We build surface-preparation machines and sell them through dealers to fit-out contractors. They need a self-driving robot that grinds formwork joints off concrete ceilings, because overhead grinding by hand is slow, dusty and hard on people.

1. **Volume and cost:** 100 a year. Works cost is at most €28,000, for a dealer list price near €60,000.
2. **Work:** soffits 2.4 to 3.2 m above the slab, and at least 500 x 500 mm ground from one standing place. It presses with a steady 150 N.
3. **Tool:** the 125 mm diamond cup wheels that dealers stock, bore 22.23 mm, for M14 spindles.
4. **Access:** at most 800 x 800 mm in plan, under 2.0 m high when travelling, and at most 500 kg. It passes 900 mm door openings and turns off 1.0 m corridors into rooms.
5. **Ground:** bare, dusty slabs with ramps of 1 in 8, gaps of 50 mm and ledges of 30 mm.
6. **Duty:** 5.5 hours on a charge, grinding a third of the time. Our site chargers deliver 48 V.
7. **Dust:** contains silica. Catch it at the wheel and filter it to class H.
8. **Safety:** other trades work nearby. It must stop for people, stop on touch and keep out of floor openings. The raised tool must stay up if power or any one drive element fails.
9. **Handling:** a site crane lifts it from floor to floor on slings.
10. **Service:** a dealer's fitter changes the battery or a complete wheel unit on site with hand tools.
11. **Making:** we have sheet-metal, machining, welding, painting and assembly shops. Regular suppliers offer castings, forgings, extrusions, plastic and rubber mouldings, gears, springs, printed parts, electronics and standard automation parts.

# The design

**1. Load cases**

- At 500 kg, each wheel carries on average 500 x 9.81 / 4 = 1,226 N.
- With a force ratio of 0.35, grinding at 150 N drags with 53 N. At 3.2 m this tips the robot with 168 N·m.
- Stresses are low. Play, sway and dust decide more than strength.

**2. Getting into the room: four steered wheels**

Two fixed drive wheels with castors would be cheaper. To turn off a corridor, though, the body must rotate, and an 800 square with 72 corner radii measures 1,072 across its diagonal. That doesn't fit in 1.0 m. Four wheels that each steer ±110° let the robot leave sideways without turning.

The tyres are 150 x 50 polyurethane. Over a 50 gap a wheel sinks 75 - √(75² - 25²) = 4.3, within the 8 of droop. Each module slides on two posts under two 48 N/mm springs. Fitted 11 short of free length, the eight springs carry 8 x 48 x 11 = 4.2 kN.

**3. Standing still: props**

On its springs the robot has a roll stiffness of 384 N/mm x 235² = 21 kN·m/rad. The 168 N·m would move the wheel about 25 sideways at the ceiling. Four self-locking electric props therefore come down at the middle of each side and bear 600 N each. The wheels stay loaded.

The props alone form a square whose edges lie 216 from the centre. With about 470 kg over the centre, that resists some 1,000 N·m.

**4. Reaching 3.2 m from under 2.0 m: two stages**

A single-stage mast is simpler. At the 2.0 m limit, the head and slides leave room for a tube of about 1,270. With 300 of overlap it travels about 960, and with 50 of feed it reaches about 3.0 m, which is too low.

Two stages of 710 reach the height and stow at 1,780. The tubes are extruded 6061, 120, 150 and 180 square with 5 walls, widest on top so that each joint sheds dust. Overlaps at the stops are 304 and 275. Acetal pads are shimmed to the measured tubes. Two rubber-faced jaws grip the mast just under the deck while it grinds.

A telescopic ball screw lifts both stages equally. A spring brake of 8 N·m sits on the screw itself, against 2.8 N·m of load, so a broken belt doesn't drop the platform.

**5. Covering the field: two slides**

A robot arm would reach the field, but one that presses 150 N overhead would take most of the €28,000. Two crossed slides do it with standard rails, screws and servos. Both are one design, which halves the different parts.

They stand on a welded 5052 platform with twelve ribs. A cast platform would need a large pattern, spread over only 100 a year.

**6. Following the ceiling and catching dust**

An electric cylinder feeds the head through a load cell. The head floats on four sprung posts with 19 of travel, about 12 of it used at 150 N. The sprung brush ring stands 7 above the wheel and gives way by 12, so it stays on the ceiling beside a ridge.

A 36 hose leads to a separator, a class H filter and a 500 W blower. At an estimated 30 l/s the air moves at 29 m/s or more in the hose.

**7. What each axis needs and has**

Moving masses are estimates.

| Axis | Needed | Rated |
|---|---|---|
| Wheel, ramp 1 in 8 | 608 N x 0.075 / 4 = 11 N·m | 36 N·m |
| Steering, wheel rolling in step | 1,226 x 0.7 x 0.0125 = 11 N·m | 28 N·m |
| Lift, at the middle stage | 2 x (643 + 150) + 186 = 1,772 N | 3,800 N |
| Slide | 53 N drag + 27 N to accelerate, plus seals | 350 N |
| Feed | 150 + 85 = 235 N | 500 N |
| Spindle | 52.5 N x 0.056 = 2.9 N·m | 3 N·m |

Steering runs on a crossed roller bearing of 55 x 120 through 100:1. The lift servo drives its screw through a 3:1 belt.

**8. Supply, cables and stopping**

A 48 V 120 Ah battery feeds every motor but the cabinet fans through one contactor. Ten flexible leads climb to the platform in a cable chain. None is thicker than 7, so the tightest chain loop, 61.5 in radius, bends its inner leads at 56.5, or 8 diameters. The dust hose passes between the chain's two runs, held by a lug.

Two safety lidars at opposite corners, eight floor sensors, a contact bumper and a stop button act on one safety relay. It removes torque from all drives, and the brakes fall in.

**9. Making**

- **Chassis and upper frame:** S235, laser-cut or sawn, welded and powder-coated. The base plate is 20 thick, which puts weight low.
- **Covers:** DC01 sheet, laser-cut, folded and rolled, with no press tools.
- **Platform and bridge:** the rail-bed seats are milled in one set-up, the platform's after welding, so distortion is cut away.
- **Guide posts, gears, spindle shaft:** C45, turned, then ground or hobbed where they run.
- **Gear cases:** four a robot make 400 a year. They are moulded in a simple two-plate tool.
- **Bought:** servos, screws, rails, props, brake, bellows, chains, battery, filter, sensors and drives.

**10. Assembly and service**

1. Weld the chassis; fit the guide posts, lidars, floor sensors, wheel modules, springs and props.
2. Bolt down the telescopic screw, build the mast round it, then fit servo, belt and brake.
3. Lower the upper frame with its clamp over the mast; fit the vacuum and electrical plate.
4. Lower the hood; roll in the battery; fit hatches, skirts and bumper.
5. Bolt on the platform; build slides and head; hang the chain, cables and hose.

The battery rolls out to the right once the hatch and lock bar are off and its catch is pulled. With the robot on its props and the skirt, leg and two guide screws removed, a wheel module lifts out whole between two posts.

**11. Check against the brief**

- **Height:** to be tested. With the upper switch tripping 11 below each stage's stop, the wheel reaches 3,243 - 22 - 12 = 3,209 at 150 N, or 3,204 once it is worn by 5. Each 1 of error in the switch's place costs 2 of height, so that reserve is thin. If it fails, the hub tube must grow into the spare stowed height.
- **Field:** met, 580 x 575 against 500 x 500.
- **Force:** 150 N is within the feed's rating, but the spindle has only 2% of torque in hand. To be tested; in hard concrete the feed backs off, so the steady 150 N is missed there. Holding 150 N there needs a stronger spindle motor, sized by grinding trials.
- **Wheel fit:** met, a 22.20 spigot centres the 22.23 bore and an M14 nut holds the wheel.
- **Plan and height:** met at nominal size, 800 x 800 over the bumper and 1,780 stowed. The plan has nothing to spare, so the bumper is ordered to measure 800 +0/-2 as fitted, with no side more than 1 short.
- **Mass:** estimated 473 kg; to be weighed.
- **Doors and corridors:** met by sideways travel, with 50 free a side in a 900 door and 100 in a 1.0 m corridor.
- **Ramps and gaps:** met on torque and droop. Grip on dust, and whether the floor sensors let the robot cross a gap of 50, are to be tested.
- **Ledges of 30:** missed at a crawl on a slippery slab. The tyres meet the edge at 53°, so all four need a grip of about tan 26.5° = 0.5. The climb takes some 46 N·m a wheel, above the rated 36 but within the peak of 90. A run-up of about 200 mm/s should carry it over in the open; to be tested. In doorways it must creep at 50 mm/s, so would the buyer accept a portable wedge ramp there, and wherever the run-up fails?
- **Run time:** not shown even with a new battery: 5,760 Wh / 990 W = 5.8 h is close to 5.5, and the 990 W is an estimate to be measured. At 90% capacity it falls to 5.2 h: missed. Twice the air at the same pressure takes about 500 W more for a third of the time, so the battery must hold 5.5 x (990 + 167) / 0.9 = 7,070 Wh, and more with a stronger spindle motor. To be tested.
- **Charging:** not shown. The socket's relay needs 24 V from the charger's pilot contacts, and the LiFePO4 battery more than 48 V to fill. Do the site chargers give both? If not, the charging circuit must change.
- **Dust:** the class H filter is fitted. The airflow is missed: it is about half the usual rule for this wheel, a trade for run time and a thin hose. Hose, separator, filter and blower must be sized for twice the air, which costs run time. Capture is to be tested.
- **Safety:** functions provided, stopping distances to be tested. The bumper has only 5 to 6 of free stroke, so the robot creeps at 50 mm/s near walls, where it stands 4.7 after touching; if tests show more than 5, it must creep slower. In a diagonal creep the floor sensors wouldn't watch the wheels' tracks, so the controller lets it creep only along x or y. The safety circuit doesn't sense the steering angles, though, and a steering fault could still lead a wheel into a floor opening: missed there. How the circuit senses the angles and bars a diagonal must be worked out. The screw brake holds the tool up if power, servo or belt fails, but not if the ball screw or a nut breaks: missed there. Each moving stage needs a fall catch on the tube inside it, proved by drop tests. The gaps between the tubes are only 10, so the catches must sit under the moving tubes and take some of the 220 left in stowed height.
- **Crane:** met on rating for the eye bolts, not shown for the frame; the lift is to be tested. To clear the platform, the slings need a wide spreader frame and lean outward by about 20°. If two slings take everything, each pulls 250 / cos 20° = 266 kg. M12 eye bolts would hold 340 kg upright but only 240 kg leaning, so the four are M16, rated 500 kg leaning. They may not be pulled across the ring: shims of up to 1 under their collars, not yet in the model, turn the rings into line with the lean, and the frame must hold the slings 450 apart lengthwise, as the eyes are. With 250 kg on one eye, a frame beam resting freely on its posts reaches about 170 N/mm² at the eye's hole, against a yield of 235 and before any jerk. Beams and middle deck must be worked out, and thickened if weak.
- **Service:** met for the wheel units. Missed for the battery: at 54 kg it needs a lift table as well as hand tools. At 7,070 Wh it would weigh 54 x 7,070 / 5,760 = 66 kg, so it must be split into three packs of 22 kg, whose fit in the bay must still be checked.
- **Volume:** suits the processes chosen.
- **Cost:** not costed; parts and work must be priced against the €28,000 before release. The repeated slide, folded and welded structure, and standard drives serve it.

**12. Open points, not yet in the model**

- **Holding up release:** fall catches, safe sensing of the steering angles, airflow, battery, lifting frame and the buyer's answers on chargers and a wedge ramp.
- **After grinding trials:** spindle motor.
- All additions must share the 27 kg left, of which the battery takes about 12, and enter the costing.

design.py (build123d, millimetres) builds the pieces and their assembly, and ends with product, the parts list, where each made piece names the folder of its shop programs. Its other words: bodies: what moves as one, the first standing still; joins: how the copies of a body hold; joints: a tree, each at 0 in the pose drawn; stops: copies that meet at the end of a range; couples: gears, screws, belts and cables; rolls: how it runs on the floor; springs: their two ends; cables: drawn only; order: each copy with the way it comes from, and how far; show: about six seconds of the product at work; along: threaded on before the wire is fixed; slings: cloth or cord fast to two bodies; carries: the load of its use; yearly: how many are made in a year; spec: the ratings, loads, sizes and flows of such a product; drives: what moves each axis; tools: tool points with their payload. Part 1 of 7:

FILE: design.py
"""Self-driving concrete ceiling grinder: four steered wheels, a telescopic mast, and a vacuumed grinding head on two slides."""

import math
from collections import namedtuple
from functools import cache

from build123d import *


# Threads: pitch, clearance hole, and the heads and sockets of ISO 4762
PITCH = {3: 0.5, 4: 0.7, 5: 0.8, 6: 1, 8: 1.25, 10: 1.5, 12: 1.75, 14: 2, 16: 1.5, 25: 1.5}
GLAND, SPINDLE_GLAND = 16, 25  # EN 62444 cable glands, M16 x 1.5 and M25 x 1.5
CLEAR = {3: 3.4, 4: 4.5, 5: 5.5, 6: 6.6, 8: 9, 10: 11, 16: 17.5}
CAP_HEAD = {3: 5.5, 4: 7, 5: 8.5, 6: 10, 8: 13, 10: 16}
SOCKET = {3: 2.5, 4: 3, 5: 4, 6: 5, 8: 6, 10: 8}
CLINCH_HOLE = 5.4  # seat of a self-clinching nut M4

# Body
BODY, CORNER, SKIN = 776, 60, 1.5
HALF = BODY / 2
BUMPER, BUMPER_Z, BUMPER_H = 800, 136, 19
SEAM_Z, SEAM_GAP = 360, 1.5
SKIRT_SCREW_X, SKIRT_SCREW_Z = 16, 252
DECK_Z, DECK_T = 935, 2
SHELL_Z = SEAM_Z + SEAM_GAP / 3
RECESS_X, RECESS_Y = -135, 200
DOOR_W, DOOR_H, DOOR_Z, DOOR_GAP = 590, 532, 647, 2
DOOR_DEEP, DOOR_SEAL, DOOR_SEAL_T = 16, 10, 3
HINGE_W, HINGE_H, HINGE_Z = 60, 56, (445, 845)
HINGE_T, HINGE_PIN, BEZEL_H = 3, 3, 5  # nothing hard stands more than 6 out of the wall, which leaves the bumper 5 to 6 of stroke
HINGE_X = -DOOR_W / 2 - DOOR_GAP / 2
HINGE_HOLE_X, HINGE_HOLE_Z = 20, 16
LOCK_X, LOCK_Z, LOCK_D = 260, (475, 810), 19
PULL_X, PULL_Z, PULL_W, PULL_H = 225, 642, 64, 94
PULL_POCKET, PULL_SCREWS = (30, 66), [(0, -41), (0, 41)]
JAMB_X, JAMB_T, JAMB_REACH = 312, 2, 28
VENT_D, VENT_Y, VENT_Z = 105, 270, 817
FAN, FAN_T, FAN_PITCH, VENT_HOLE, VENT_PITCH, MAT_T = 70, 25, 61.5, 3, 5, 6
VENT_SCREW_PITCH, MAT_GRID = 88, 1.5  # each vent's cover comes off by two screws of its own, and the mat with it
WALL_Y = 250
LOUVRE, LOUVRE_PITCH, LOUVRE_Z, LOUVRE_FIELD = (66, 5), (80, 14), 96, (250, 86)
HATCH_W, HATCH_H, HATCH_Z, HATCH_WAY, HATCH_PITCH, GASKET_T = 440, 446, 587, (384, 422), (414, 376), 2
SOCKET_Z, KEY_Y = 860, 80  # charging socket and release key
SILL, SILL_L, SILL_Z = 12, 640, 363.5
HOOD_SEAL, SKIRT_SEAL = (4, 3, 1), (5, 0.8)  # foam inside the hood's lower edge: width, height, squeeze; and behind both edges of the skirts
ANTENNA_AT, ANTENNA_D, ANTENNA_H = (230, 320), 52, 30  # behind the mast
COLLAR, COLLAR_H = 270, 27
TOWER_AT, TOWER_D, TOWER_H, TOWER_LENS, TOWER_PITCH, TOWER_FOOT = (-258, -305), 54, 185, 34, 45, 30
TOWER_SCREWS, TOWER_WAY = [(-18, 0), (18, 0)], 14
STOP_AT, PANEL_HOLE = (58, -278), 22.3  # IEC 60947-5-1 panel hole
EYE_X, EYE_Y = (-185, 265), 230

# Chassis
BASE, BASE_Z, BASE_T, RIM_T = 766, 160, 20, 3
BASE_TOP = BASE_Z + BASE_T
POST_W, POST_D, POST_WALL, CAP_T, CORNER_POST_R = 60, 40, 4, 8, 485
MIDDLE_T = 6
FRAME_X, FRAME_TUBE, FRAME_WALL, BEAM_H, CLAMP_PLATE_T = 325, 40, 5, 20, 8
BEAM_Z = DECK_Z - DECK_T - BEAM_H
MAST_WAY, BASE_BORE = 200, 41
DECK_WAY, DECK_WAYS = (100, 70), [(-110, -310), (110, -310)]  # cable ways
RANGER_PITCH, RANGER_H, CEILING_RANGER_AT = 26, 22, (100, 132)
RANGER_AT, RANGER_TILT, RANGER_WAY = (130, -348), 60, (75, -350)  # two a side, each aimed at the track of a tyre, 240 or more ahead of it
PERCH_W, PERCH_T, PERCH_FOOT, PERCH_LEG, PERCH_SEAT, PERCH_SCREWS = 40, 3, 26, 31, 20, [(-12, -18), (12, -18)]  # bracket of a floor sensor
LIDAR_R, LIDAR_Z, LIDAR_W, LIDAR_H = 496, 135, 60, 82
HANGER_W, HANGER_Y, HANGER_TONGUE = 40, (-14, 50), (33, 10)  # the tyre swings under its tongue
HANGER_SCREWS, LIDAR_SCREWS = [(-12, 42), (12, 42)], [(-12, -4), (12, -4)]

# Wheel modules
STEER_X, STEER_Y, STEER_ANGLE, STEER_RANGE = 235, 275, -18, 110
WHEEL_D, WHEEL_W, WHEEL_OFF, RIM_D = 150, 50, 50, 120
AXLE_Z = WHEEL_D / 2
RIM_BORE, RIM_FACE, WHEEL_CIRCLE, HUB_D, HUB_CAP_D, HUB_CAP_T = 108, 9, 42, 56, 62, 2
LEG_Y, LEG_T, LEG_W, LEG_NECK, LEG_FLANGE_D, LEG_CIRCLE = 7, 12, 84, 68, 80, 38
HUB_GEARBOX_D, DRIVE_PITCH = 62, 64
MODULE, GEAR_TEETH, PINION_TEETH, GEAR_Z, GEAR_FACE, BACKLASH = 2, 60, 18, 165, 15, 0.15
GEAR_DISTANCE = MODULE * (GEAR_TEETH + PINION_TEETH) / 2
GEAR_HUB_D, GEAR_HUB_H, GEAR_SPIGOT_H, GEAR_BORE = 76, 2, 5, 14
PINION_BORE, PINION_HUB_D, PINION_HUB_H, PINION_KEY, PINION_KEY_TO = 12, 26, 12, 4, 7.8  # DIN 6885 keyway
SLEW_D, SLEW_BORE, SLEW_H, SLEW_TRACK, SLEW_INNER, SLEW_OUTER, SLEW_SCREWS = 120, 55, 15, 85, 65, 105, 8  # crossed roller bearing
SLEW_Z = GEAR_Z + GEAR_FACE + GEAR_HUB_H
MODULE_Z, MODULE_T, STEER_PILOT, STEER_PITCH = SLEW_Z + SLEW_H, 12, 35, (52, 44)
# The steering motor lies on its side, which leaves room to lift a module out of the base plate: with the robot on its props, and the skirt,
# the leg and both guide screws off, it goes 29 up, 47 toward the middle post and out between two posts, whole and with its springs still caught
STEER_HEAD, STEER_HEAD_Z, STEER_MOTOR, STEER_MOTOR_L = 42, 48, 40, 62
BUMP, DROOP = 10, 8  # travel of each module, up and down from where the standing robot rides
BUSH_FOOT = 3  # the bush stands out under the module plate, as the droop stop
GUIDE_X, GUIDE_D, GUIDE_PLAY, GUIDE_COLLAR, GUIDE_ROOT = 90, 20, 0.1, (34, MODULE_Z - BUSH_FOOT - DROOP - BASE_TOP), 0.8  # the bush closes by 0.03 when it is pressed in
SPIGOT_SEAT, SPIGOT_PLAY, SPIGOT_DEEP, GUIDE_WASHER = 14, 0.04, 18, (8.4, 23, 4)  # base and module plates are reamed through one jig
CASE_R, CASE_WALL, CASE_EAR, CASE_SCREWS = (67, 25), 2.5, 3, [(-62, -42), (62, -42), (-54, 60), (54, 60)]  # grease case round gear and pinion
CASE_FELT, CASE_GAP, CASE_WIPER_H, CASE_DRAFT, CASE_CORNER = (86, 100, 3), 9, 10, 1, 1.5  # the opening round the case clears the tyre at full bump
CASE_Z = GEAR_Z - CASE_FELT[2] - CASE_WALL
BUSH_D, BUSH_L, BUSH_TIGHT = 25, 80, 0.04  # so long that the tyre's offset costs an eighth of its load in friction
BUSH_FLANGE_D, BUSH_FLANGE_T, BUSH_CIRCLE = 56, 8, 46  # the flange is screwed onto the module plate and seats the spring; the heads pass the post's collar
GREASE_D, GREASE_W, GREASE_Z = 21.5, 3, (14, 54)  # grooves in the bush, packed with grease
SPRING_D, SPRING_WIRE, SPRING_L, SPRING_FREE, SPRING_COILS = 40, 6, 77, 88, 7  # 48 N/mm each: as fitted, the eight carry the 425 kg that are sprung
SEAT_Z, SEAT_D, SEAT_T = MODULE_Z + MODULE_T + BUSH_FLANGE_T + SPRING_L, 42, 6
SEAT_SLEEVE = SEAT_Z - (MODULE_Z - BUSH_FOOT + BUSH_L + BUMP)
PROP_R, PROP_PITCH, PROP_STROKE, PROP_ROD_END, FOOT_H = 305, 72, 150, -50, 18  # 58 of the stroke are left for hollows in the slab
PROP_W, PROP_D, PROP_Y, PROP_H = 50, 96, 23, 160

# Mast; each of its two stages stands STAGE_UP above its stowed place
STAGE_STROKE, STAGE_UP = 710, 418
TUBES, TUBE_WALLS = (120, 150, 180), (5, 5, 5)
MAST_PLATE_T, MAST_FOOT, MAST_FOOT_PITCH = 12, 190, (156, 90)
MAST_TOP = 2100
TUBE_FROM = (BASE_TOP + MAST_PLATE_T, 202 + STAGE_UP, 240 + 2 * STAGE_UP)
TUBE_TO = (1216, 1225 + STAGE_UP, MAST_TOP - MAST_PLATE_T)
UPPER_PAD_W, LOWER_PAD_W, PAD_H, PAD_T, PAD_PITCH, PAD_CORNER, PAD_SINK, PAD_DOWN, STAGE_STOP_Y = 70, 100, 40, 9, 40, 4, 4, 24, 43
SHIM_T = 1  # the pads are faced to the measured tubes and shimmed, 0.5 to 1.5, until they spring the walls by 0.05 and have no play
LIFT_SHOULDER, LIFT_SCREW_D, LIFT_SCREW_L, LIFT_LEAD, HOLLOW_D, HOLLOW_L = 232, 25, 898, 10, 40, 895
SUPPORT_CIRCLE = 70  # FK20 support
CARRIER, CARRIER_Z, CARRIER_CIRCLE, TIE_XY, TIE_D = 100, 273 + STAGE_UP, 56, 40, 16
UPPER_NUT, PUSH_RING_D, PUSH_CIRCLE = (63, 93, 14, 70), 93, 78  # DIN 69051-5 nut 40 x 10: body, length, flange's thickness and flats; its flange and bolt circle
UPPER_NUT_Z, PUSH_D, PUSH_WALL, PLUG_CIRCLE = 345 + UPPER_NUT[1] + 2 * STAGE_UP, 60, 3, 34
HUB_CIRCLE, THRUST_BEARING, THRUST_Z = 130, (40, 62, 12), 20  # angular-contact bearing 71908
BELT_PITCH, BELT_LAND, BELT_T = 5, 0.57, 1.7  # HTD 5M
LIFT_TEETH, LIFT_BELT_W, LIFT_MOTOR_Y, LIFT_PULLEY_Z = (72, 24), 15, 163, 160
BELT_SET, LIFT_SERVO_WAY = 2, (92, 112)  # each servo slides this far both ways to tension its belt
NUT_STRIP, NUT_STRIP_PITCH = (16, 82, 6), 90 * math.cos(math.radians(45))
BRAKE_D, BRAKE_L, BRAKE_CIRCLE, BRAKE_BORE, BRAKE_SINK = 103, 49.8, 90, 14, 5
BRAKE_PLATE, BRAKE_SPACER, BRAKE_PITCH, BRAKE_WAY = (144, 120, 6), 32, (124, 80), (-58, 112)
BRAKE_Z = BASE_Z - BRAKE_SPACER - BRAKE_PLATE[2]
GUARD_W, GUARD_L, GUARD_H, GUARD_Y, GUARD_PITCH = 152, 290, 92, 67, (180, 164)
CLAMP_X, CLAMP_PITCH, JAW_Y, JAW_T, JAW_PITCH, JAW_PAD, JAW_GAP = 142, (76, 340), 125, 20, 32, (100, 5), 20
CLAMP_H, CLAMP_LEAD, CLAMP_HANGER, CLAMP_HANGER_X = 48, 4, (200, 8, 50), -15
CLAMP_Z = BEAM_Z - CLAMP_HANGER[2]  # the jaws lie right under the deck, and still hold the middle tube at full height
SWITCH_PITCH, MAST_SWITCH_H, HOME_SWITCH_H = 20, 30, 15
SWITCH_RISER = 12  # the mast's upper switch stands close under the front jaw, so that it trips only above the greatest working height
MAST_SWITCH_Z = CLAMP_Z + SWITCH_RISER
FOOT_BUFFER, CAP_BUFFER = (25, 10), (20, 15)  # the stages come down on these
LIFT_ENDS, SLIDE_ENDS, FLAT = (15, 19), (10, 14), 0.5  # ends of screw and servo: the thinnest has a flat, the others a key
BELLOWS, PLEAT_DEEP, BELLOWS_FRAME, BELLOWS_SCREW = 270, 25, 5, 110
PLEATS = [10, 10, 10, 10, 12, 14, 18, 22, 28, 34, 40] + [46] * 20  # from below: the lowest lie stacked; 1950 of cloth for 1710 at full height
CHAIN_X, CHAIN_Y, CHAIN_W, CHAIN_H, CHAIN_PITCH, CHAIN_LOOP_Z = (-360, -188), 88, 56, 38, 46, 940
CHAIN_TOP, CHAIN_SCREW_PITCH, CHAIN_END_T = 2190, 22, 6
CHAIN_WALL, CHAIN_BAR, LINK_T, LAYER = 7, 5, 1.5, 5  # 40 x 27 inside; in every chain a shelf parts two layers of leads
BRACKET_Z, BRACKET_H, BRACKET_T, BRACKET_POST_AT, BRACKET_ENDS = 1245, 58, 6, (-262, 272), (-318, -180)
BRACKET_WALL, BRACKET_FOOT, BRACKET_FOOT_AT, BRACKET_FOOT_PITCH = 3, (100, 100, 8), (-264, 255), 72
# The hose passes between the chain's runs. It doesn't sag there: a lug holds it 12 above the highest place of the loop
LUG_AT, LUG_R, LUG_HOLE = (-305, 158, 1222), 28, 39

# Vacuum and supply
DRUM_AT, DRUM_D, DRUM_H, DRUM_BIN, DRUM_PIPE = (-262, -70), 236, 630, 125, (-10, 6)
BIN_LATCHES, LID_LATCH, KNOB_AT, KNOB_D, KNOB_H = (190, 213), 226, (72, -14), 56, 52
DRUM_LEG, BIN_GAP, CARTRIDGE = 130, 6, (140, 290, 570)  # the drum stands on legs, and its bin slides out from under it
HOSE_D, ELBOW_THREAD, ELBOW_R, ELBOW_Z, ELBOW_L, ELBOW_DROP = 36, 42, 26, 32, 56, 38
SPIGOT_D, SPIGOT_L, DRUM_PIPE_H, CUFF_D, CUFF_GRIP, CUFF_L = 38, 24, 40, 44, 20, 30
HOSE_WAY = (80, 48)
SUCTION_ANGLE, SUCTION_Z, FILTER_DISTANCE, FILTER_D, FILTER_H, BLOWER_CIRCLE = 52, 620, 437, 150, 290, 134
BAY_X, BAY_L, BAY_W, BAY_H, BAY_T = 130, 242, 384, 150, 2
TRACK_Y, TRACK_H, TRACK_L, TRACK_PITCH, ROLLER_PITCH, BATTERY = 130, 16, 238, 176, 44, (215, 370, 340)
LOCK_BAR_W, LOCK_BAR_T, LOCK_BAR_PITCH = 90, 3, 70
BATTERY_Z = SEAM_Z + BAY_T + TRACK_H
KEEPER_Z, CATCH_Y, CATCH_RUN = BATTERY_Z + BATTERY[2] + 2, 90, 100  # a beam holds the battery down; a plunger in it stops the battery while it still stands on the rollers
PANEL_T, PANEL_W, PANEL_Z, PANEL_SCREW_Z = 4, 690, (372, 880), (400, 850)
PANEL_WAY, PANEL_WAY_AT = (90, 110), (230, 620)  # to the battery, clamp, blower and chain
DRIVE_X, DRIVE_STEP, DRIVE_Z, DRIVE_SCREW = -255, 62, 790, 73
SERVO_DRIVE_W, SPINDLE_DRIVE_W, DRIVE_H, DRIVE_DEEP = 44, 56, 2 * DRIVE_SCREW - 22, 88
SPINDLE_TERMINAL_X = {"phase U": -20, "phase V": -12, "phase W": -4, "spindle signals": 21}  # from the middle of the spindle's drive
DIN_X, DIN_L, DIN_Z = -50, 460, 615  # EN 60715 rail 35 x 7.5
DIN_UNITS = {"Terminal row": (-247, 62), "Safety relay": (-190, 45), "Wireless unit": (-149, 30), "Motor driver": (-95, 70), "Fuse row": (22, 155), "Charge relay": (121, 36), "Breaker": (160, 36)}  # place, width
CONVERTER, CONVERTER_AT = (216, 97, 40), (20, 540)  # on the back of the plate, which cools it
COMPUTER_AT, BOARD_AT, CONTACTOR_AT, PRECHARGE_AT, TILT_AT = (-170, 460), (70, 460), (215, 790), (283, 790), (220, 430)
BOARD_W, BOARD_H, BOARD_T, BOARD_PITCH, BOARD_LIFT = 100, 64, 1.6, (90, 54), 10
TERMINAL_X, TERMINAL_Y = {"supply": -34, "bus": -19, "tower": 1, "front fan": 19, "rear fan": 32}, -26

# Platform
PLATFORM, PLATFORM_Z, PLATFORM_T, PLATFORM_R, TRIM = 764, 2245, 6, 50, 4
HUB_PLATE, HUB_PLATE_T = 250, 8
RIB_T, RIB_OFF, RIB_REACH, RIB_TIP, RIB_HEEL = 8, 77, 365, 35, 125
DIAGONAL_ANGLE, DIAGONAL_ROOT, DIAGONAL_HEEL, DIAGONAL_REACH = 47, 130, 168, 460
RIB_H = PLATFORM_Z - MAST_TOP - HUB_PLATE_T
END_RIB_WINDOWS = [[(340, -20), (240, -62), (272, -20)], [(250, -20), (222, -58), (128, -20)], [(112, -34), (112, -118), (206, -76)]]
SIDE_RIB_WINDOWS = [[(280, -18), (215, -56), (222, -18)], [(202, -18), (196, -58), (128, -18)], [(112, -32), (112, -116), (166, -86), (166, -64)]]
DIAGONAL_WINDOWS = [[(430, -20), (318, -62), (358, -20)], [(334, -20), (294, -62), (180, -20)], [(152, -32), (152, -120), (272, -76)]]
BORDER_X, BORDER_Y, SPOKE, DIAGONAL_LAND, SIDE_RIB_REACH, WINDOW_R = 270, 325, 106, 32, 302, 6
SIDE_WINDOW, HOSE_AT = ((-336, -20), (56, 222)), (-345, 345)

# Slides: both are one design, drawn along x with the belt at -x
SLIDE_L, SLIDE_W, BED_W, BED_H, END_T, END_H = 660, 208, 20, 35, 8, 62
BED_Y = (SLIDE_W - BED_W) / 2
BED_SCREWS, BED_END_Z = (-280, -210, -135, 135, 210, 280), (9, 26)
BED_SEAT, BED_LIP = (680, 21, 1, 8), 2  # each bed lies in a milled seat: length, width, depth, corner; its rail bears on a lip
RAIL_TAPE, WIPER_T = (10, 0.3), 3  # steel tape over each rail's screws, and wipers with scrapers on the carriages
RAILS = {15: (15, 4, 5.3, 28, 34, 61, (26, 26)), 20: (17.5, 5, 8.5, 30, 44, 77, (36, 32))}  # height, screw, counterbore; carriage's top, width, length, holes
RAIL_SIZE, RAIL_PITCH, CARRIAGE_X = 15, 60, 45
SLIDE_H, TABLE_T = BED_H + RAILS[15][3], 10
SCREW_Y, SCREW_Z, SLIDE_LEAD, SLIDE_SHOULDER, NUT_D, NUT_CIRCLE = 37.5, 31, 10, -303, 28, 38  # ball screw 16 x 10
BLOCK_L, BLOCK_W, BLOCK_X, BLOCK_Z, BLOCK_PITCH, NUT_L, NUT_FLANGE = 40, 56, 25, 8, (24, 42), 47, 10
BOOT_BORE, BOOT_RING, BOOT_D, BOOT_END, BOOT_FOLDS = 23, 29, 46, 6, 26  # round bellows on both sides of each nut: 51 long when shut, 560 when open
SLIDE_SUPPORT_CIRCLE, LOCK_NUT_WAY, IDLE_D = 44, 24, 22  # FK12 support and bearing 6900
SLIDE_TEETH, SLIDE_BELT_W, SLIDE_PULLEY_X = 20, 9, -342
BRIDGE_WINDOW, BRIDGE_WINDOWS = (80, 110), (-265, 150)
COVER_DEEP, COVER_SCREW_Y = 34, 72
HOME_AT = (240, -1.5)  # the nut block passes 3 from the switch's face at the end of its travel
X_AT, X_ENDS, Y_MIDDLE, Y_AT, Y_HALF = 224, (-215, 240), 53, 57, 225
TRAIL_H, TRAIL_W, TRAIL_PITCH, TRAIL_RISER, TRAIL_SPARE = 28, (59, 38), 30, 50, 22  # the slides' cable chains: that of X lies on its side under the bridge, that of Y on the bridge's wing
TRAIL_WALL, TRAIL_BAR = 5.5, 3  # 46 and 25 x 21 inside
TRAIL_END, TRAIL_SCREWS = (-20, 36, 32, 3), [(10, 0), (26, 0)]  # their end plates
TRAIL_R = (SLIDE_H + TABLE_T + TRAIL_RISER) / 2
X_TRAIL_FROM, X_TRAIL_Y, X_TRAIL_TO = 86, -139, 40  # on the platform, and from the bridge's middle
Y_TRAIL_FROM, Y_TRAIL_X, Y_TRAIL_TO, WING = 44, 134, 40, (153, -54, 246)  # on the bridge, and from the spindle's axis

# Head; its heights are counted from the table's top
HEAD_OFF, TABLE_W, TABLE_Y = 50, 228, (-30, 150)
TABLE_TOP = PLATFORM_Z + PLATFORM_T + 2 * (SLIDE_H + TABLE_T)
HOOD_W, HOOD_D, HOOD_H, HOOD_TOP, BRUSH_D, BRUSH_BORE = 184, 164, 64, 227, 144, 132
BRUSH_H, BRUSH_PROUD, BRUSH_TRAVEL, BRUSH_PLATE = 25, 7, 12, (174, 150, 3)  # sprung: it stays on the ceiling beside a ridge of 7, and follows the wheel's 5 of wear
BRUSH_PIN, BRUSH_PIN_L, BRUSH_PITCH, BRUSH_BUFFER_Y = 6, 40, (160, 136), 69  # ISO 7379 shoulder screws
BRUSH_SPRING_D, BRUSH_WIRE, BRUSH_FREE, BRUSH_COILS = 8, 0.6, 48, 14  # 0.9 N/mm in all: 10 N on its stop, and 17 level with the wheel
PORT_Y, PORT_Z, PORT_D, PORT_L, PORT_DROOP, HOOD_SCREW_Y = 25, 197, SPIGOT_D, 45, 45, 60
FAN_PLATE_TOP, FAN_PLATE_KNEE, FAN_PLATE_FOOT, FAN_PLATE_W = 182, 160, 86, (176, 110)
HEAD_FAN_Z, HEAD_FAN_T, FAN_PLATE_SCREW_X = 126, 15, 45
HEAD_Z, HEAD_T = 167, 12
BRUSH_Z, BRUSH_FITTED = HEAD_Z + HEAD_T + BRUSH_PIN_L, BRUSH_PIN_L - BRUSH_PLATE[2]
WHEEL_FACE, BRUSH_BUFFER = BRUSH_Z + BRUSH_H - BRUSH_PROUD, (20, BRUSH_FITTED - BRUSH_TRAVEL)
FLOAT_PITCH, FLOAT_D, FLOAT_L, FLOAT_TRAVEL = (140, 104), 12, 100, 19
FLOAT_BUSH_D, FLOAT_BUSH_L, FLOAT_FLANGE, FLOAT_FLANGE_PITCH, FLOAT_SINK, FLOAT_WASHER = 21, 57, (42, 27, 6), 32, 4.1, (6.4, 18, 1.6)  # long linear ball bush with an oval flange
FLOAT_SPRING_D, FLOAT_WIRE, FLOAT_FITTED, FLOAT_FREE, FLOAT_COILS = 18, 1.6, 43, 53, 6.5  # 9.3 N/mm in all: the head floats from 40 N, and has 7 left at 150 N
CRADLE_T, CRADLE_W, WEB_T, WEB_W, WEB_Y, WEB_Z, WEB_TOP = 8, 186, 6, 140, 85, 43, 203
CRADLE_Z = HEAD_Z - FLOAT_FITTED - FLOAT_FLANGE[2] - CRADLE_T
FLOAT_BUFFER, FLOAT_BUFFER_X = (20, FLOAT_FITTED + FLOAT_FLANGE[2] - FLOAT_TRAVEL), 74
FEED_X, FEED_Z, FEED_RAIL_Z, FEED_RAIL_L, FEED_HALF = -40, 73, 78, 140, 25
UPRIGHT_W, UPRIGHT_H, UPRIGHT_T, UPRIGHT_PITCH = 60, 153, 15, 36
UPRIGHT_Y = WEB_Y + WEB_T + RAILS[20][3]
RAM_AT, RAM_PITCH, RAM_MOTOR_X, CELL_H = (15, 125), 56, 41, 20
AMPLIFIER, AMPLIFIER_AT, TABLE_NOTCH = (22, 24, 26), (97, 50), (40, 21)  # the load cell's amplifier; the spindle's gland comes down into the notch
HOUSING_Z, HOUSING_D, NOSE_D, NOSE_TOP = 85, 104, 50, 103
FIN_D, FIN_ROOT, FIN_Z, FIN_GAP, FIN_PITCH, FIN_GAPS = 112, 94, 13, 3, 5, 13  # 0.1 m2 in the fan's draught shed 165 W at a rise of 40 K
STATOR_D, STATOR_Z, STATOR_H, STATOR_BORE, ROTOR_BORE = 85, 15, 36, 63, 25
FRONT_BEARING, FRONT_BEARING_Z, REAR_BEARING, REAR_BEARING_Z = (17, 35, 10), 88, (12, 28, 8), -6  # 6003 and 6001
HOUSING_CIRCLE, END_CAP_CIRCLE, END_CAP_T = 76, 95, 12
SEAT_UNDER, SEAT_OVER, JOURNAL_OVER = 0.02, 0.01, 0.01  # bearing seats N7, H6 and k5
PRELOAD_ROOM, STUB_END, STUB_FLATS, STUB_FLATS_L = 1.5, -24, 9, 10
CUP_D, CUP_H, CUP_BORE, CUP_T = 125, 22, 22.23, 4  # cup wheel for an M14 spindle
CUP_Z = WHEEL_FACE - CUP_H - HOUSING_Z

CUT, LOW = Mode.SUBTRACT, (Align.CENTER, Align.CENTER, Align.MIN)
UP, DOWN, LEFT, RIGHT, FRONT, BACK = (0, 0, 1), (0, 0, -1), (-1, 0, 0), (1, 0, 0), (0, -1, 0), (0, 1, 0)
MIDDLE = [(0, 0)]


# Patterns and common features


def grid(dx, dy, x=0, y=0):
    """The corners of a rectangle about (x, y); two points if one side is 0."""
    return sorted({(x + i * dx / 2, y + j * dy / 2) for i in (-1, 1) for j in (-1, 1)})


def polar(r, angle, x=0, y=0):
    return (x + r * math.cos(math.radians(angle)), y + r * math.sin(math.radians(angle)))


def circle(d, count, start=0, x=0, y=0):
    return [polar(d / 2, start + k * 360 / count, x, y) for k in range(count)]


def seen(frames, points, within=Location()):
    """Where points of each frame's xy plane lie in the xy plane of another."""
    return [tuple((within.inverse() * frame * Pos(*p)).position)[:2] for frame in frames for p in points]


def space(point, level, way):
    """A point given across the axis of way, at level along that axis."""
    a, b = point
    return (level, a, b) if way[0] else (a, level, b) if way[1] else (a, b, level)


def facing(points, level, way=UP):
    return [Location(Plane(origin=space(p, level, way), z_dir=way)) for p in points]


def block(x0, x1, y0, y1, z0, z1, mode=Mode.ADD):
    with Locations(((x0 + x1) / 2, (y0 + y1) / 2, z0)):
        Box(x1 - x0, y1 - y0, z1 - z0, align=LOW, mode=mode)


def rod(d, start, end, points=MIDDLE, way=UP, mode=Mode.ADD):
    with Locations(*facing(points, start, way)):
        Cylinder(d / 2, end - start, align=LOW, mode=mode)


def holes(d, start, end, points=MIDDLE, way=UP):
    rod(d, start, end, points, way, CUT)


def blind_threads(size, depth, points, level, way=UP):
    """Tapped holes in the face that looks toward way, drilled three pitches deeper."""
    r, floor = (size - PITCH[size]) / 2, depth + 3 * PITCH[size]
    hole = Solid.revolve(half_section([(0, 0), (size, 0), (size, -depth), (2 * r, -depth), (2 * r, -floor), (0, -floor - 0.6 * r)]).face(), 360, Axis.Z)
    with Locations(*facing(points, level, way)):
        add(hole, mode=CUT)


def countersinks(size, depth, points, level, way=UP):
    """Clearance holes for ISO 10642 heads."""
    with Locations(*facing(points, level, way)):
        Cylinder(CLEAR[size] / 2, depth, align=(Align.CENTER, Align.CENTER, Align.MAX), mode=CUT)
        Cone(size / 2, 1.12 * size, 0.62 * size, align=(Align.CENTER, Align.CENTER, Align.MAX), mode=CUT)


def half_section(profile):
    """The outline of a turned piece, from points (diameter, z)."""
    with BuildSketch(Plane.XZ) as section:
        Polygon(*[(d / 2, z) for d, z in profile], align=None)
    return section.sketch


def rounded(points, radius):
    with BuildSketch() as outline:
        Polygon(*points, align=None)
        fillet(outline.vertices(), radius)
    return outline.sketch


def strip(path, t, radii):
    """The section of a bent sheet: its middle line, and the inside radius of each bend."""
    points = [Vector(*p) for p in path]
    normals = [Vector(0, 0, 1).cross(b - a).normalized() for a, b in zip(points, points[1:])]
    mitres = [normals[0], *[(m + n) / (1 + m.dot(n)) for m, n in zip(normals, normals[1:])], normals[-1]]
    with BuildSketch() as section:
        Polygon(*[p - m * t / 2 for p, m in zip(points, mitres)], *[p + m * t / 2 for p, m in zip(points, mitres)][::-1], align=None)
        for k, radius in enumerate(radii, 1):
            turn = math.copysign(t / 2, normals[k - 1].cross(normals[k]).Z)
            for side, r in ((1, radius), (-1, radius + t)):
                fillet(section.vertices().sort_by_distance(points[k] + mitres[k] * side * turn)[0], r)
    return section.sketch


def pan(w, d, deep, t):
    """A sheet with its face on z = 0 and four flanges folded down."""
    for across, along, plane in ((w, d, Plane.XZ), (d, w, Plane.YZ)):
        x = (across - t) / 2
        extrude(plane * strip([(-x, -deep), (-x, -t / 2), (x, -t / 2), (x, -deep)], t, [t, t]), amount=along / 2 - 2 * t, both=True)


def box_tube(w, d, wall, length):
    with BuildSketch() as section:
        RectangleRounded(w, d, wall + 2)
        RectangleRounded(w - 2 * wall, d - 2 * wall, 2, mode=CUT)
    extrude(section.sketch, amount=length)


def plate(w, d, t, radius, x=0, y=0, z=0, mode=Mode.ADD):
    with BuildSketch(Plane.XY.offset(z)) as outline:
        with Locations((x, y)):
            RectangleRounded(w, d, radius)
    extrude(outline.sketch, amount=t, mode=mode)


def slots(d, travel, t, points, angle=0):
    """Through a plate that lies on z = 0."""
    with BuildSketch() as outline:
        with Locations(*points):
            SlotCenterToCenter(travel, d, rotation=angle)
    extrude(outline.sketch, amount=t, mode=CUT)


def teardrop(r1, r2, distance):
    """The outline round a circle at the origin and a smaller one on +y."""
    lean = math.degrees(math.acos((r1 - r2) / distance))
    with BuildSketch() as outline:
        with BuildLine():
            ThreePointArc(polar(r1, 90 + lean), (0, -r1), polar(r1, 90 - lean))
            Line(polar(r1, 90 - lean), polar(r2, 90 - lean, 0, distance))
            ThreePointArc(polar(r2, 90 - lean, 0, distance), (0, distance + r2), polar(r2, 90 + lean, 0, distance))
            Line(polar(r2, 90 + lean, 0, distance), polar(r1, 90 + lean))
        make_face()
    return outline.sketch


def perforate(t, screw_hole=CLEAR[4]):
    """The grille over a fan, and its screw holes."""
    holes(screw_hole, 0, t, grid(FAN_PITCH, FAN_PITCH))
    holes(VENT_HOLE, 0, t, [p for ring in range(3, 7) for p in circle(2 * VENT_PITCH * ring, 6 * ring)])


def window(w, h, a, b, start, end, way, radius=4):
    """A rounded opening through an upright wall, about (a, b) in the wall's plane."""
    with BuildSketch(Plane(origin=space((a, b), start, way), x_dir=(0, 1, 0) if way[0] else (1, 0, 0), z_dir=way)) as outline:
        RectangleRounded(w, h, radius)
    extrude(outline.sketch, amount=end - start, mode=CUT)


def gear_outline(teeth):
    """Involute teeth of 20 degrees, the first on +x."""
    pitch, pressure = MODULE * teeth / 2, math.radians(20)
    base, tip, root = pitch * math.cos(pressure), pitch + MODULE, pitch - 1.25 * MODULE
    involute = lambda a: math.tan(a) - a
    half = lambda r: math.degrees((math.pi * MODULE / 2 - BACKLASH) / (2 * pitch) + involute(pressure) - involute(math.acos(min(base / r, 1))))
    foot = max(base, root + 0.5 * MODULE)
    flank = [(r, half(r)) for r in (foot, (foot + pitch) / 2, pitch, (pitch + tip) / 2, tip)]
    run_out = (root, half(foot) + math.degrees(0.35 * MODULE / root))
    fillet_middle = (root + 0.15 * MODULE, half(foot) + math.degrees(0.13 * MODULE / root))
    at = lambda point, side: polar(point[0], side * point[1])
    with BuildLine() as tooth:
        for side in (-1, 1):
            ThreePointArc(at(run_out, side), at(fillet_middle, side), at(flank[0], side))
            Spline(*[at(point, side) for point in flank])
        Line(at(flank[-1], -1), at(flank[-1], 1))
        Line(at(run_out, 1), polar(root, 360 / teeth - run_out[1]))
    return Face(Wire([edge.rotate(Axis.Z, k * 360 / teeth) for k in range(teeth) for edge in tooth.edges()]))


# Frames of the sub-assemblies

SIDES = [Rot(0, 0, 90 * k) for k in range(4)]
POSTS = [side * Pos(0, SKIN + POST_D / 2 - HALF, BASE_TOP) for side in SIDES] + [side * Rot(0, 0, 45) * Pos(0, -CORNER_POST_R, BASE_TOP) for side in SIDES]
MODULES = [Pos(x, y) * Rot(0, 0, 180 * (y > 0)) for x, y in grid(2 * STEER_X, 2 * STEER_Y)]
LEGS = [Pos(x, y) * Rot(0, 0, STEER_ANGLE) for x, y in grid(2 * STEER_X, 2 * STEER_Y)]
AXLES = [leg * Pos(0, 0, AXLE_Z) * Rot(90, 0, 0) for leg in LEGS]  # z runs out along the axle
PROPS = [side * Pos(0, -PROP_R, BASE_Z) for side in SIDES]
LIDARS = [Rot(0, 0, angle) * Pos(0, -LIDAR_R, LIDAR_Z) for angle in (-45, 135)]
DOOR = Pos(0, -HALF, DOOR_Z) * Rot(90, 0, 0)  # z looks out of the front
HINGES = [Pos(HINGE_X, -HALF, z) * Rot(90, 0, 0) for z in HINGE_Z]
LOCKS = [Pos(LOCK_X, -HALF, z) * Rot(90, 0, 0) for z in LOCK_Z]
VENTS = [Pos(-HALF, y, VENT_Z) * Rot(0, -90, 0) for y in (-VENT_Y, VENT_Y)]
HATCHES = [side * Pos(0, -HALF, HATCH_Z) * Rot(90, 0, 0) for side in SIDES[1:3]]
PANEL = Pos(0, -EYE_Y - FRAME_TUBE / 2 - PANEL_T, 0) * Rot(90, 0, 0)
DRUM = Pos(*DRUM_AT, SEAM_Z)
HOSE_LUG = Pos(*LUG_AT) * Rot(90, 0, 0)
FILTER = Pos(*polar(FILTER_DISTANCE, SUCTION_ANGLE, *DRUM_AT), SEAM_Z)
CLAMP = Pos(CLAMP_X, 0, CLAMP_Z) * Rot(0, 180, 0)
BRAKE = Pos(0, 0, BRAKE_Z) * Rot(180, 0, 0)
X_SLIDE = Pos(0, 0, PLATFORM_Z + PLATFORM_T) * Rot(0, 0, 180)
Y_SLIDE = Pos(X_AT, Y_MIDDLE, PLATFORM_Z + PLATFORM_T + SLIDE_H + TABLE_T) * Rot(0, 0, 90)
SLIDES = [X_SLIDE, Y_SLIDE]
SADDLES = [X_SLIDE * Pos(-X_AT, 0), Y_SLIDE * Pos(Y_AT, 0)]
HEAD = Pos(X_AT, Y_MIDDLE + Y_AT - HEAD_OFF, TABLE_TOP)
SPINDLE = HEAD * Pos(0, 0, HOUSING_Z)
PERCH_FACE = Pos(0, 0, -PERCH_T / 2) * Rot(-RANGER_TILT, 0, 0) * Pos(0, PERCH_SEAT, -PERCH_T / 2) * Rot(180, 0, 0)  # z runs along the beam
BEAM_FOOT = PERCH_FACE.position
RANGER_THROW = (BASE_Z + BEAM_FOOT.Z) * math.tan(math.radians(RANGER_TILT)) - BEAM_FOOT.Y
# The tyres' tracks across each side: the robot travels along x with its steering at 0, and along y with it at 90
TRACKS = [[way * half + shift * WHEEL_OFF for way in (-1, 1)] for half, shift in ((STEER_X, 1), (STEER_Y, -1), (STEER_X, -1), (STEER_Y, 1))]
PERCHES = [side * Pos(x, RANGER_AT[1], BASE_Z) * Rot(0, 0, math.degrees(math.asin((track - x) / RANGER_THROW))) for side, pair in zip(SIDES, TRACKS) for x, track in zip((-RANGER_AT[0], RANGER_AT[0]), pair)]
RANGERS = [perch * PERCH_FACE for perch in PERCHES] + [HEAD * Pos(*CEILING_RANGER_AT) * Rot(0, 0, 90)]
HEAD_FAN = HEAD * Pos(0, -HOOD_D / 2, HEAD_FAN_Z) * Rot(90, 0, 0)
PORT = HEAD * Pos(-HOOD_W / 2, PORT_Y, PORT_Z) * Rot(0, -90 - PORT_DROOP, 0)
TOP = PLATFORM_Z + PLATFORM_T
ELBOW = Pos(*HOSE_AT, TOP) * Rot(0, 0, -90)  # the hose leaves along the platform's edge, outside the bridge's sweep
TRAIL_ENDS = [  # the fixed and the moving end of each chain; x points out of the chain
    Pos(X_TRAIL_FROM, X_TRAIL_Y, TOP), Pos(X_AT + X_TRAIL_TO, X_TRAIL_Y - 2 * TRAIL_R, TOP + SLIDE_H) * Rot(180, 0, 0),
    Pos(X_AT + Y_TRAIL_X, Y_TRAIL_FROM, TOP + SLIDE_H + TABLE_T) * Rot(0, 0, -90), HEAD * Pos(Y_TRAIL_X, Y_TRAIL_TO, TRAIL_RISER) * Rot(0, 0, -90),
]
TRAIL_END_NAMES = [f"{axis} {end} end" for axis in "XY" for end in ("fixed", "moving")]
# Both switches of the mast look sideways at the middle tube. The stow switch senses it at 4, from 16 above its lowest, and not the fixed tube at 19;
# the upper one sees it at 27, until 11 below its highest, and not the fixed tube at 42
SWITCHES = [Pos(0, 8 - MAST_FOOT / 2, TUBE_FROM[0]), Pos(0, -MAST_WAY / 2 - 10, MAST_SWITCH_Z), *[slide * Pos(*HOME_AT) for slide in SLIDES]]

# Hole patterns that two pieces share

GUIDES, BUSH_HOLES = grid(2 * GUIDE_X, 0), circle(BUSH_CIRCLE, 4, 45)
BUSH_SCREWS = seen([Pos(*guide) for guide in GUIDES], BUSH_HOLES)
GUARD_SCREWS = grid(*GUARD_PITCH, 0, GUARD_Y + 15)
BRAKE_SCREWS = circle(BRAKE_CIRCLE, 3, 90)
FOOT_SCREWS = grid(*MAST_FOOT_PITCH) + grid(*MAST_FOOT_PITCH[::-1])
FOOT_BUFFERS, CAP_BUFFERS = grid(TUBES[1] - 2, 0), [(-TIE_XY, TIE_XY), (TIE_XY, -TIE_XY)]
STAGE_STOPS = [TUBE_FROM[k + 1] + PAD_H + STAGE_STROKE - STAGE_UP + CAP_HEAD[5] / 2 for k in (0, 1)]  # screw heads that the lower pads meet
LIDAR_WAY, BUMPER_WAY = (-50, 22), (-60, -368, BUMPER_Z + 10)
GLANDS = seen(LIDARS, [LIDAR_WAY]) + seen(SIDES, [RANGER_WAY]) + [BUMPER_WAY[:2], BRAKE_WAY]  # leads of the sensors, the bumper and the brake
OUTER_RING_SCREWS = circle(SLEW_OUTER, SLEW_SCREWS, 180 / SLEW_SCREWS)
LIFT_SERVO_SCREWS = grid(NUT_STRIP_PITCH, NUT_STRIP_PITCH, 0, LIFT_MOTOR_Y)
BRACKET_SCREWS = grid(BRACKET_FOOT_PITCH, 0, BRACKET_FOOT_AT[0], EYE_Y)
HOSE_WAY_AT = (DRUM_AT[1] + (RECESS_X - DRUM_AT[0]) * math.tan(math.radians(SUCTION_ANGLE)), SUCTION_Z - SHELL_Z)
TIES = [(-TIE_XY, -TIE_XY), (TIE_XY, TIE_XY)]
PUSH_ANGLES = [side + 30 * k for side in (0, 180) for k in range(4)]  # the nut's flats face the tie rods
PUSH_SCREWS = [polar(PUSH_CIRCLE / 2, 90 + angle) for angle in PUSH_ANGLES]
BELLOWS_SCREWS = circle(2 * BELLOWS_SCREW, 4)
EYES = [(x, y) for x in EYE_X for y in (-EYE_Y, EYE_Y)]
VENT_SCREWS = grid(VENT_SCREW_PITCH, 0)
HINGE_SCREWS = {side: grid(0, 2 * HINGE_HOLE_Z, side * HINGE_HOLE_X) for side in (-1, 1)}
DRUM_LUGS = [polar(DRUM_D / 2 + 16, angle) for angle in (65, 105, 315)]
FILTER_LUGS = grid(FILTER_D + 28, 0)
TRACK_X = BAY_X + 2 * BAY_T + TRACK_L / 2  # the rollers run up to the sill
TRACK_SCREWS = grid(TRACK_PITCH, 2 * TRACK_Y, TRACK_X)
LOCK_BAR_X = BAY_X + BAY_T + BATTERY[0]
LOCK_BAR_SCREWS, KEEPER_SCREWS = grid(0, LOCK_BAR_PITCH, LOCK_BAR_X + 17), grid(LOCK_BAR_PITCH, 0, 0, KEEPER_Z + BEAM_H / 2)
KEEPER_X = LOCK_BAR_X - FRAME_TUBE / 2
DRIVES = [(DRIVE_X + k * DRIVE_STEP, DRIVE_Z) for k in range(7)]  # six servo drives, then the spindle's
PANEL_SCREWS = [(x, z) for x in (-FRAME_X, FRAME_X) for z in PANEL_SCREW_Z]
COMPUTER_TABS, CONTACTOR_TABS, PRECHARGE_TABS, TILT_TABS, AMPLIFIER_TABS = grid(216, 0), grid(76, 0), grid(0, 88), grid(52, 0), grid(0, 44)
UNIT_SCREWS = [p for at, tabs in [*[(d, grid(0, 2 * DRIVE_SCREW)) for d in DRIVES], (COMPUTER_AT, COMPUTER_TABS), (CONTACTOR_AT, CONTACTOR_TABS), (PRECHARGE_AT, PRECHARGE_TABS), (TILT_AT, TILT_TABS)] for p in seen([Pos(*at)], tabs)]
DIN_SCREWS = grid(DIN_L - 20, 0, DIN_X, DIN_Z)
CONVERTER_TABS = grid(CONVERTER[0] + 16, 0)
BED_HOLES = [(x, y) for x in BED_SCREWS for y in (-BED_Y, BED_Y)]
END_SCREWS = [(y, z) for y in (-BED_Y, BED_Y) for z in BED_END_Z]
CARRIAGES = grid(2 * CARRIAGE_X, 2 * BED_Y)
CARRIAGE_SCREWS = [p for at in CARRIAGES for p in grid(*RAILS[15][6], *at)]
BLOCK_SCREWS = grid(*BLOCK_PITCH, BLOCK_X, SCREW_Y)
RAM_SCREWS = grid(RAM_PITCH, 0, RAM_MOTOR_X / 2)
FLOAT_POSTS = grid(*FLOAT_PITCH)
BRUSH_PINS, BRUSH_BUFFERS = grid(*BRUSH_PITCH), grid(0, 2 * BRUSH_BUFFER_Y)
FLOAT_BUSH_SCREWS = [p for at in FLOAT_POSTS for p in grid(FLOAT_FLANGE_PITCH, 0, *at)]
FAN_PLATE_SCREWS = grid(2 * FAN_PLATE_SCREW_X, 0, 0, HEAD_Z + HEAD_T / 2)
CHAIN_LOW_SCREWS = grid(CHAIN_SCREW_PITCH, 0, CHAIN_Y + CHAIN_W / 2, BRACKET_Z + 11)
BRACKET_WAY, BRACKET_HOLE = (BRACKET_POST_AT[0], BRACKET_Z + 34), 30  # the chain's cables leave the post here
CHAIN_TOP_SCREWS = grid(CHAIN_SCREW_PITCH, 0, CHAIN_X[1], CHAIN_TOP - 23)
# The ten continuous-flex leads to the platform; none is over 7 thick, so that the tightest loop bends them at 8 diameters, and each has 1 of room beside it.
# Diameter; layer (1: outside in the loops); place in the post's grommets; lanes from the middle of the mast's chain, the X chain and the Y chain
Lead, BUNDLE_R = namedtuple("Lead", "d layer place lane x_lane y_lane", defaults=(None, None)), 9.7
LEADS = {
    "y home": Lead(4, -1, polar(BUNDLE_R, 180), -16.7, -18),
    "y servo": Lead(7, -1, polar(BUNDLE_R, 221), -9.9, -10.5),
    "phase U": Lead(7, -1, polar(BUNDLE_R, 270), -1.5, -1.5, -8),
    "phase V": Lead(7, -1, polar(BUNDLE_R, 319), 6.9, 7.5, 0),
    "phase W": Lead(7, -1, polar(BUNDLE_R, 41), 15.3, 16.5, 8),
    "x servo": Lead(7, 1, polar(BUNDLE_R, 139), -14.5),
    "x home": Lead(4, 1, polar(BUNDLE_R, 0), -7),
    "feed": Lead(7, 1, polar(BUNDLE_R, 90), 0.5, -1.5, -7),
    "sensors": Lead(5, 1, (-3, 0), 8.5, 7.5, 1),
    "spindle signals": Lead(5, 1, (3, 0), 15.5, 16.5, 8),
}


def rail_holes(length):
    count = int((length - 14) // RAIL_PITCH) + 1
    return [((k - (count - 1) / 2) * RAIL_PITCH, 0) for k in range(count)]

# Chassis


@cache
def make_base_plate():
    with BuildPart() as part:
        plate(BASE, BASE, BASE_T, CORNER - (BODY - BASE) / 2)
        for module in MODULES:  # the steering gears sink in here, in their cases
            extrude(module * teardrop(CASE_R[0] + CASE_GAP, CASE_R[1] + CASE_GAP, GEAR_DISTANCE), amount=BASE_T, dir=UP, mode=CUT)
        holes(SPIGOT_SEAT, 0, BASE_T, seen(MODULES, GUIDES))
        holes(BASE_BORE, 0, BASE_T)
        for w, d, places in ((PROP_W, PROP_D, PROPS[::2]), (PROP_D, PROP_W, PROPS[1::2])):  # the props go in and out from below
            for x, y in seen(places, [(0, PROP_Y)]):
                plate(w + 2, d + 2, BASE_T, 8, x, y, mode=CUT)
        slots(70.4, 2 * BELT_SET, BASE_T, [(0, LIFT_MOTOR_Y)], 90)  # pilot of the lift's servo
        holes(CLEAR[10], 0, BASE_T, LIFT_SERVO_SCREWS)
        holes(8, 0, BASE_T, seen(PROPS, grid(PROP_PITCH, 0)))
        holes(10, 0, BASE_T, FOOT_SCREWS)
        holes(6, 0, BASE_T, circle(SUPPORT_CIRCLE, 4, 45) + grid(*BRAKE_PITCH))
        holes(5, 0, BASE_T, GUARD_SCREWS + seen(LIDARS, HANGER_SCREWS))
        holes(GLAND, 0, BASE_T, GLANDS)
        blind_threads(4, 10, seen(PERCHES, PERCH_SCREWS), 0, DOWN)
    return part.part


def quarter(half, t, radius, gap, height):
    """A strip from the middle of the left side, round the corner, to the middle of the front."""
    middle = t / 2 - half
    extrude(strip([(middle, -gap), (middle, middle), (-gap, middle)], t, [radius - t]), amount=height, dir=UP)


@cache
def make_chassis_rim():
    with BuildPart() as part:
        quarter(BASE / 2 + RIM_T, RIM_T, CORNER - (BODY - BASE) / 2 + RIM_T, 0.25, BASE_TOP - BUMPER_Z)
        holes(8, -BASE / 2 - RIM_T, -BASE / 2, [(BUMPER_WAY[0], BUMPER_WAY[2] - BUMPER_Z)], BACK)
    return part.part


@cache
def make_chassis_post():
    with BuildPart() as part:
        box_tube(POST_W, POST_D, POST_WALL, SEAM_Z - MIDDLE_T - CAP_T - BASE_TOP)
        holes(4, -POST_D / 2, POST_WALL - POST_D / 2, grid(2 * SKIRT_SCREW_X, 0, 0, SKIRT_SCREW_Z - BASE_TOP), BACK)
    return part.part


@cache
def make_post_cap():
    with BuildPart() as part:
        plate(POST_W - 2, POST_D - 2, CAP_T, 4)
        holes(8, 0, CAP_T)
    return part.part


HANGER_H = BASE_Z - LIDAR_Z
HANGER_STEP = HANGER_H - HANGER_TONGUE[1]


@cache
def make_lidar_hanger():
    with BuildPart() as part:
        block(-HANGER_W / 2, HANGER_W / 2, *HANGER_Y, 0, HANGER_H)
        block(-HANGER_W / 2, HANGER_W / 2, HANGER_TONGUE[0], HANGER_Y[1], 0, HANGER_STEP, CUT)
        countersinks(4, HANGER_H, LIDAR_SCREWS, HANGER_H)
        holes(CLEAR[5], 0, HANGER_H, HANGER_SCREWS)
    return part.part


@cache
def make_sensor_bracket():
    t = PERCH_T
    with BuildPart() as part:
        extrude(Plane.YZ * strip([(-PERCH_FOOT, -t / 2), (0, -t / 2), polar(PERCH_LEG, -RANGER_TILT, 0, -t / 2)], t, [t]), amount=PERCH_W / 2, both=True)
        holes(CLEAR[4], -t, 0, PERCH_SCREWS)
        with Locations(PERCH_FACE):
            holes(4, -t, 0, grid(RANGER_PITCH, 0))
    return part.part


@cache
def make_nut_strip():
    with BuildPart() as part:  # slides with the lift's servo under the base plate, so that one key sets the belt
        plate(*NUT_STRIP, 3)
        holes(6, 0, NUT_STRIP[2], grid(0, NUT_STRIP_PITCH))
    return part.part


@cache
def make_brake_plate():
    with BuildPart() as part:
        plate(*BRAKE_PLATE, 8)
        holes(32, 0, BRAKE_PLATE[2])
        holes(CLEAR[6], 0, BRAKE_PLATE[2], grid(*BRAKE_PITCH))  # the brake is centred on its hub before these are tightened
        holes(5, 0, BRAKE_PLATE[2], seen([BRAKE], BRAKE_SCREWS))
    return part.part


@cache
def make_belt_guard():
    x, y, t, floor = GUARD_W / 2, GUARD_L / 2, SKIN, SKIN / 2 - GUARD_H
    with BuildPart() as part:  # a closed pan under belt and brake
        extrude(Plane.XZ * strip([(-x - 24, -t / 2), (-x, -t / 2), (-x, floor), (x, floor), (x, -t / 2), (x + 24, -t / 2)], t, [t] * 4), amount=y - 1.5 * t, both=True)
        extrude(Plane.YZ * strip([(-y, -0.5), (-y, floor), (y, floor), (y, -0.5)], t, [t] * 2), amount=x - 1.5 * t, both=True)
        holes(CLEAR[5], -t, 0, seen([Pos(0, -GUARD_Y)], GUARD_SCREWS))
    return part.part


# Wheel module


@cache
def make_module_plate():
    x, y = GUIDE_X + BUSH_FLANGE_D / 2, GEAR_DISTANCE + 36
    with BuildPart() as part:
        extrude(rounded([(-x, -24), (-52, -72), (52, -72), (x, -24), (x, 24), (36, y), (-36, y), (-x, 24)], 15), amount=MODULE_T)
        holes(SLEW_TRACK + 6, 0, MODULE_T)
        holes(BUSH_D, 0, MODULE_T, GUIDES)
        holes(CLEAR[5], 0, MODULE_T, BUSH_SCREWS)
        holes(STEER_PILOT + 0.3, 0, MODULE_T, [(0, GEAR_DISTANCE)])
        holes(5, 0, MODULE_T, OUTER_RING_SCREWS + grid(*STEER_PITCH, 0, GEAR_DISTANCE))
        holes(4, 0, MODULE_T, CASE_SCREWS)
    return part.part


CASE_H = MODULE_Z - CASE_Z


def case_cup(inset, radius):
    """The case's outside, or its hollow; it narrows from the rim to the floor."""
    with BuildPart() as cup:
        with BuildSketch(Plane(origin=(0, 0, CASE_H), x_dir=LEFT, z_dir=DOWN)):
            add(teardrop(CASE_R[0] - inset, CASE_R[1] - inset, GEAR_DISTANCE))
        extrude(amount=CASE_H - inset, taper=CASE_DRAFT)
        fillet(cup.edges().group_by(Axis.Z)[0], radius)
    return cup.part


def case_outside():
    with BuildPart() as part:
        add(case_cup(0, CASE_CORNER + CASE_WALL))
        rod(22, CASE_H - CASE_EAR, CASE_H, CASE_SCREWS[:2])
        rod(26, CASE_H - CASE_EAR, CASE_H, CASE_SCREWS[2:])
    return part.part


@cache
def make_gear_case():
    with BuildPart() as part:  # rides with the module, a third full of grease
        add(case_outside())
        add(case_cup(CASE_WALL, CASE_CORNER), mode=CUT)
        holes(LEG_FLANGE_D + 3, 0, CASE_WALL)
        holes(CLEAR[4], CASE_H - CASE_EAR, CASE_H, CASE_SCREWS)
    return part.part


GUIDE_L = SEAT_Z - BASE_TOP
GUIDE_SPIGOT = [(SPIGOT_SEAT - 1.5, -SPIGOT_DEEP), (SPIGOT_SEAT - SPIGOT_PLAY, 1 - SPIGOT_DEEP), (SPIGOT_SEAT - SPIGOT_PLAY, 0), (GUIDE_COLLAR[0] - 1, 0), (GUIDE_COLLAR[0], 0.5)]
GUIDE_PROFILE = [GUIDE_COLLAR, (GUIDE_D - GUIDE_PLAY, GUIDE_COLLAR[1]), (GUIDE_D - GUIDE_PLAY, GUIDE_L - 1), (GUIDE_D - 2, GUIDE_L)]


@cache
def make_guide_post():
    with BuildPart() as part:
        revolve(half_section([(0, -SPIGOT_DEEP), *GUIDE_SPIGOT, *GUIDE_PROFILE, (0, GUIDE_L)]), Axis.Z)
        fillet(part.edges().filter_by(GeomType.CIRCLE).filter_by_position(Axis.Z, GUIDE_COLLAR[1], GUIDE_COLLAR[1]).sort_by(SortBy.RADIUS)[0], GUIDE_ROOT)
        blind_threads(8, 18, MIDDLE, -SPIGOT_DEEP, DOWN)
        blind_threads(8, 18, MIDDLE, GUIDE_L)
    return part.part


BUSH_END, BUSH_SHOULDER, BUSH_LEAD = BUSH_L - BUSH_FOOT, MODULE_T + BUSH_FLANGE_T, 1.2
BUSH_SPIGOT = [(BUSH_D - 1, -BUSH_FOOT), (BUSH_D + BUSH_TIGHT, 1 - BUSH_FOOT), (BUSH_D + BUSH_TIGHT, MODULE_T), (BUSH_FLANGE_D, MODULE_T)]
BUSH_SLEEVE = [(BUSH_FLANGE_D, BUSH_SHOULDER), (BUSH_D, BUSH_SHOULDER), (BUSH_D, BUSH_END - 1), (BUSH_D - 1, BUSH_END)]
BUSH_MOUTH = [(GUIDE_D + 2 * BUSH_LEAD, -BUSH_FOOT), (GUIDE_D, BUSH_LEAD - BUSH_FOOT)]


@cache
def make_guide_bush():
    with BuildPart() as part:
        revolve(half_section([*BUSH_SPIGOT, *BUSH_SLEEVE, (GUIDE_D, BUSH_END), *BUSH_MOUTH[::-1]]), Axis.Z)
        fillet(part.edges().filter_by(GeomType.CIRCLE).filter_by_position(Axis.Z, BUSH_SHOULDER, BUSH_SHOULDER).sort_by(SortBy.RADIUS)[0], GUIDE_ROOT)
        for z in GREASE_Z:
            holes(GREASE_D, z, z + GREASE_W)
        holes(5, MODULE_T, BUSH_SHOULDER, BUSH_HOLES)
    return part.part


SEAT_PROFILE = [(CLEAR[8], SEAT_T), (SEAT_D - 1, SEAT_T), (SEAT_D, SEAT_T - 0.5), (SEAT_D, 0), (BUSH_D, 0), (BUSH_D, 0.5 - SEAT_SLEEVE), (BUSH_D - 1, -SEAT_SLEEVE), (GUIDE_D + 0.2, -SEAT_SLEEVE), (GUIDE_D + 0.2, 0), (CLEAR[8], 0)]


@cache
def make_spring_seat():
    with BuildPart() as part:
        revolve(half_section(SEAT_PROFILE), Axis.Z)  # its sleeve is the bump stop
    return part.part


def coil(d, wire, length):
    with BuildPart() as part:  # the room that the wound spring takes
        rod(d, 0, length)
        holes(d - 2 * wire, 0, length)
    return part.part


@cache
def make_suspension_spring():
    return coil(SPRING_D, SPRING_WIRE, SPRING_L)


GEAR_TOP = GEAR_FACE + GEAR_HUB_H + GEAR_SPIGOT_H
GEAR_HUB = [(GEAR_HUB_D, GEAR_FACE), (GEAR_HUB_D, GEAR_FACE + GEAR_HUB_H), (SLEW_BORE - 0.04, GEAR_FACE + GEAR_HUB_H), (SLEW_BORE - 0.04, GEAR_TOP - 0.5), (SLEW_BORE - 1, GEAR_TOP)]
GEAR_SINK = 6


@cache
def make_steering_gear():
    with BuildPart() as part:
        extrude(gear_outline(GEAR_TEETH), amount=GEAR_FACE, dir=UP)
        revolve(half_section([(0, GEAR_FACE), *GEAR_HUB, (0, GEAR_TOP)]), Axis.Z)
        holes(GEAR_BORE, 0, GEAR_TOP)  # the wheel's cable passes here
        holes(CLEAR[6], 0, GEAR_TOP, circle(LEG_CIRCLE, 4, 45))
        holes(CLEAR[5], 0, GEAR_TOP, circle(SLEW_INNER, SLEW_SCREWS))
        holes(10, 0, GEAR_SINK, circle(SLEW_INNER, SLEW_SCREWS))
    return part.part
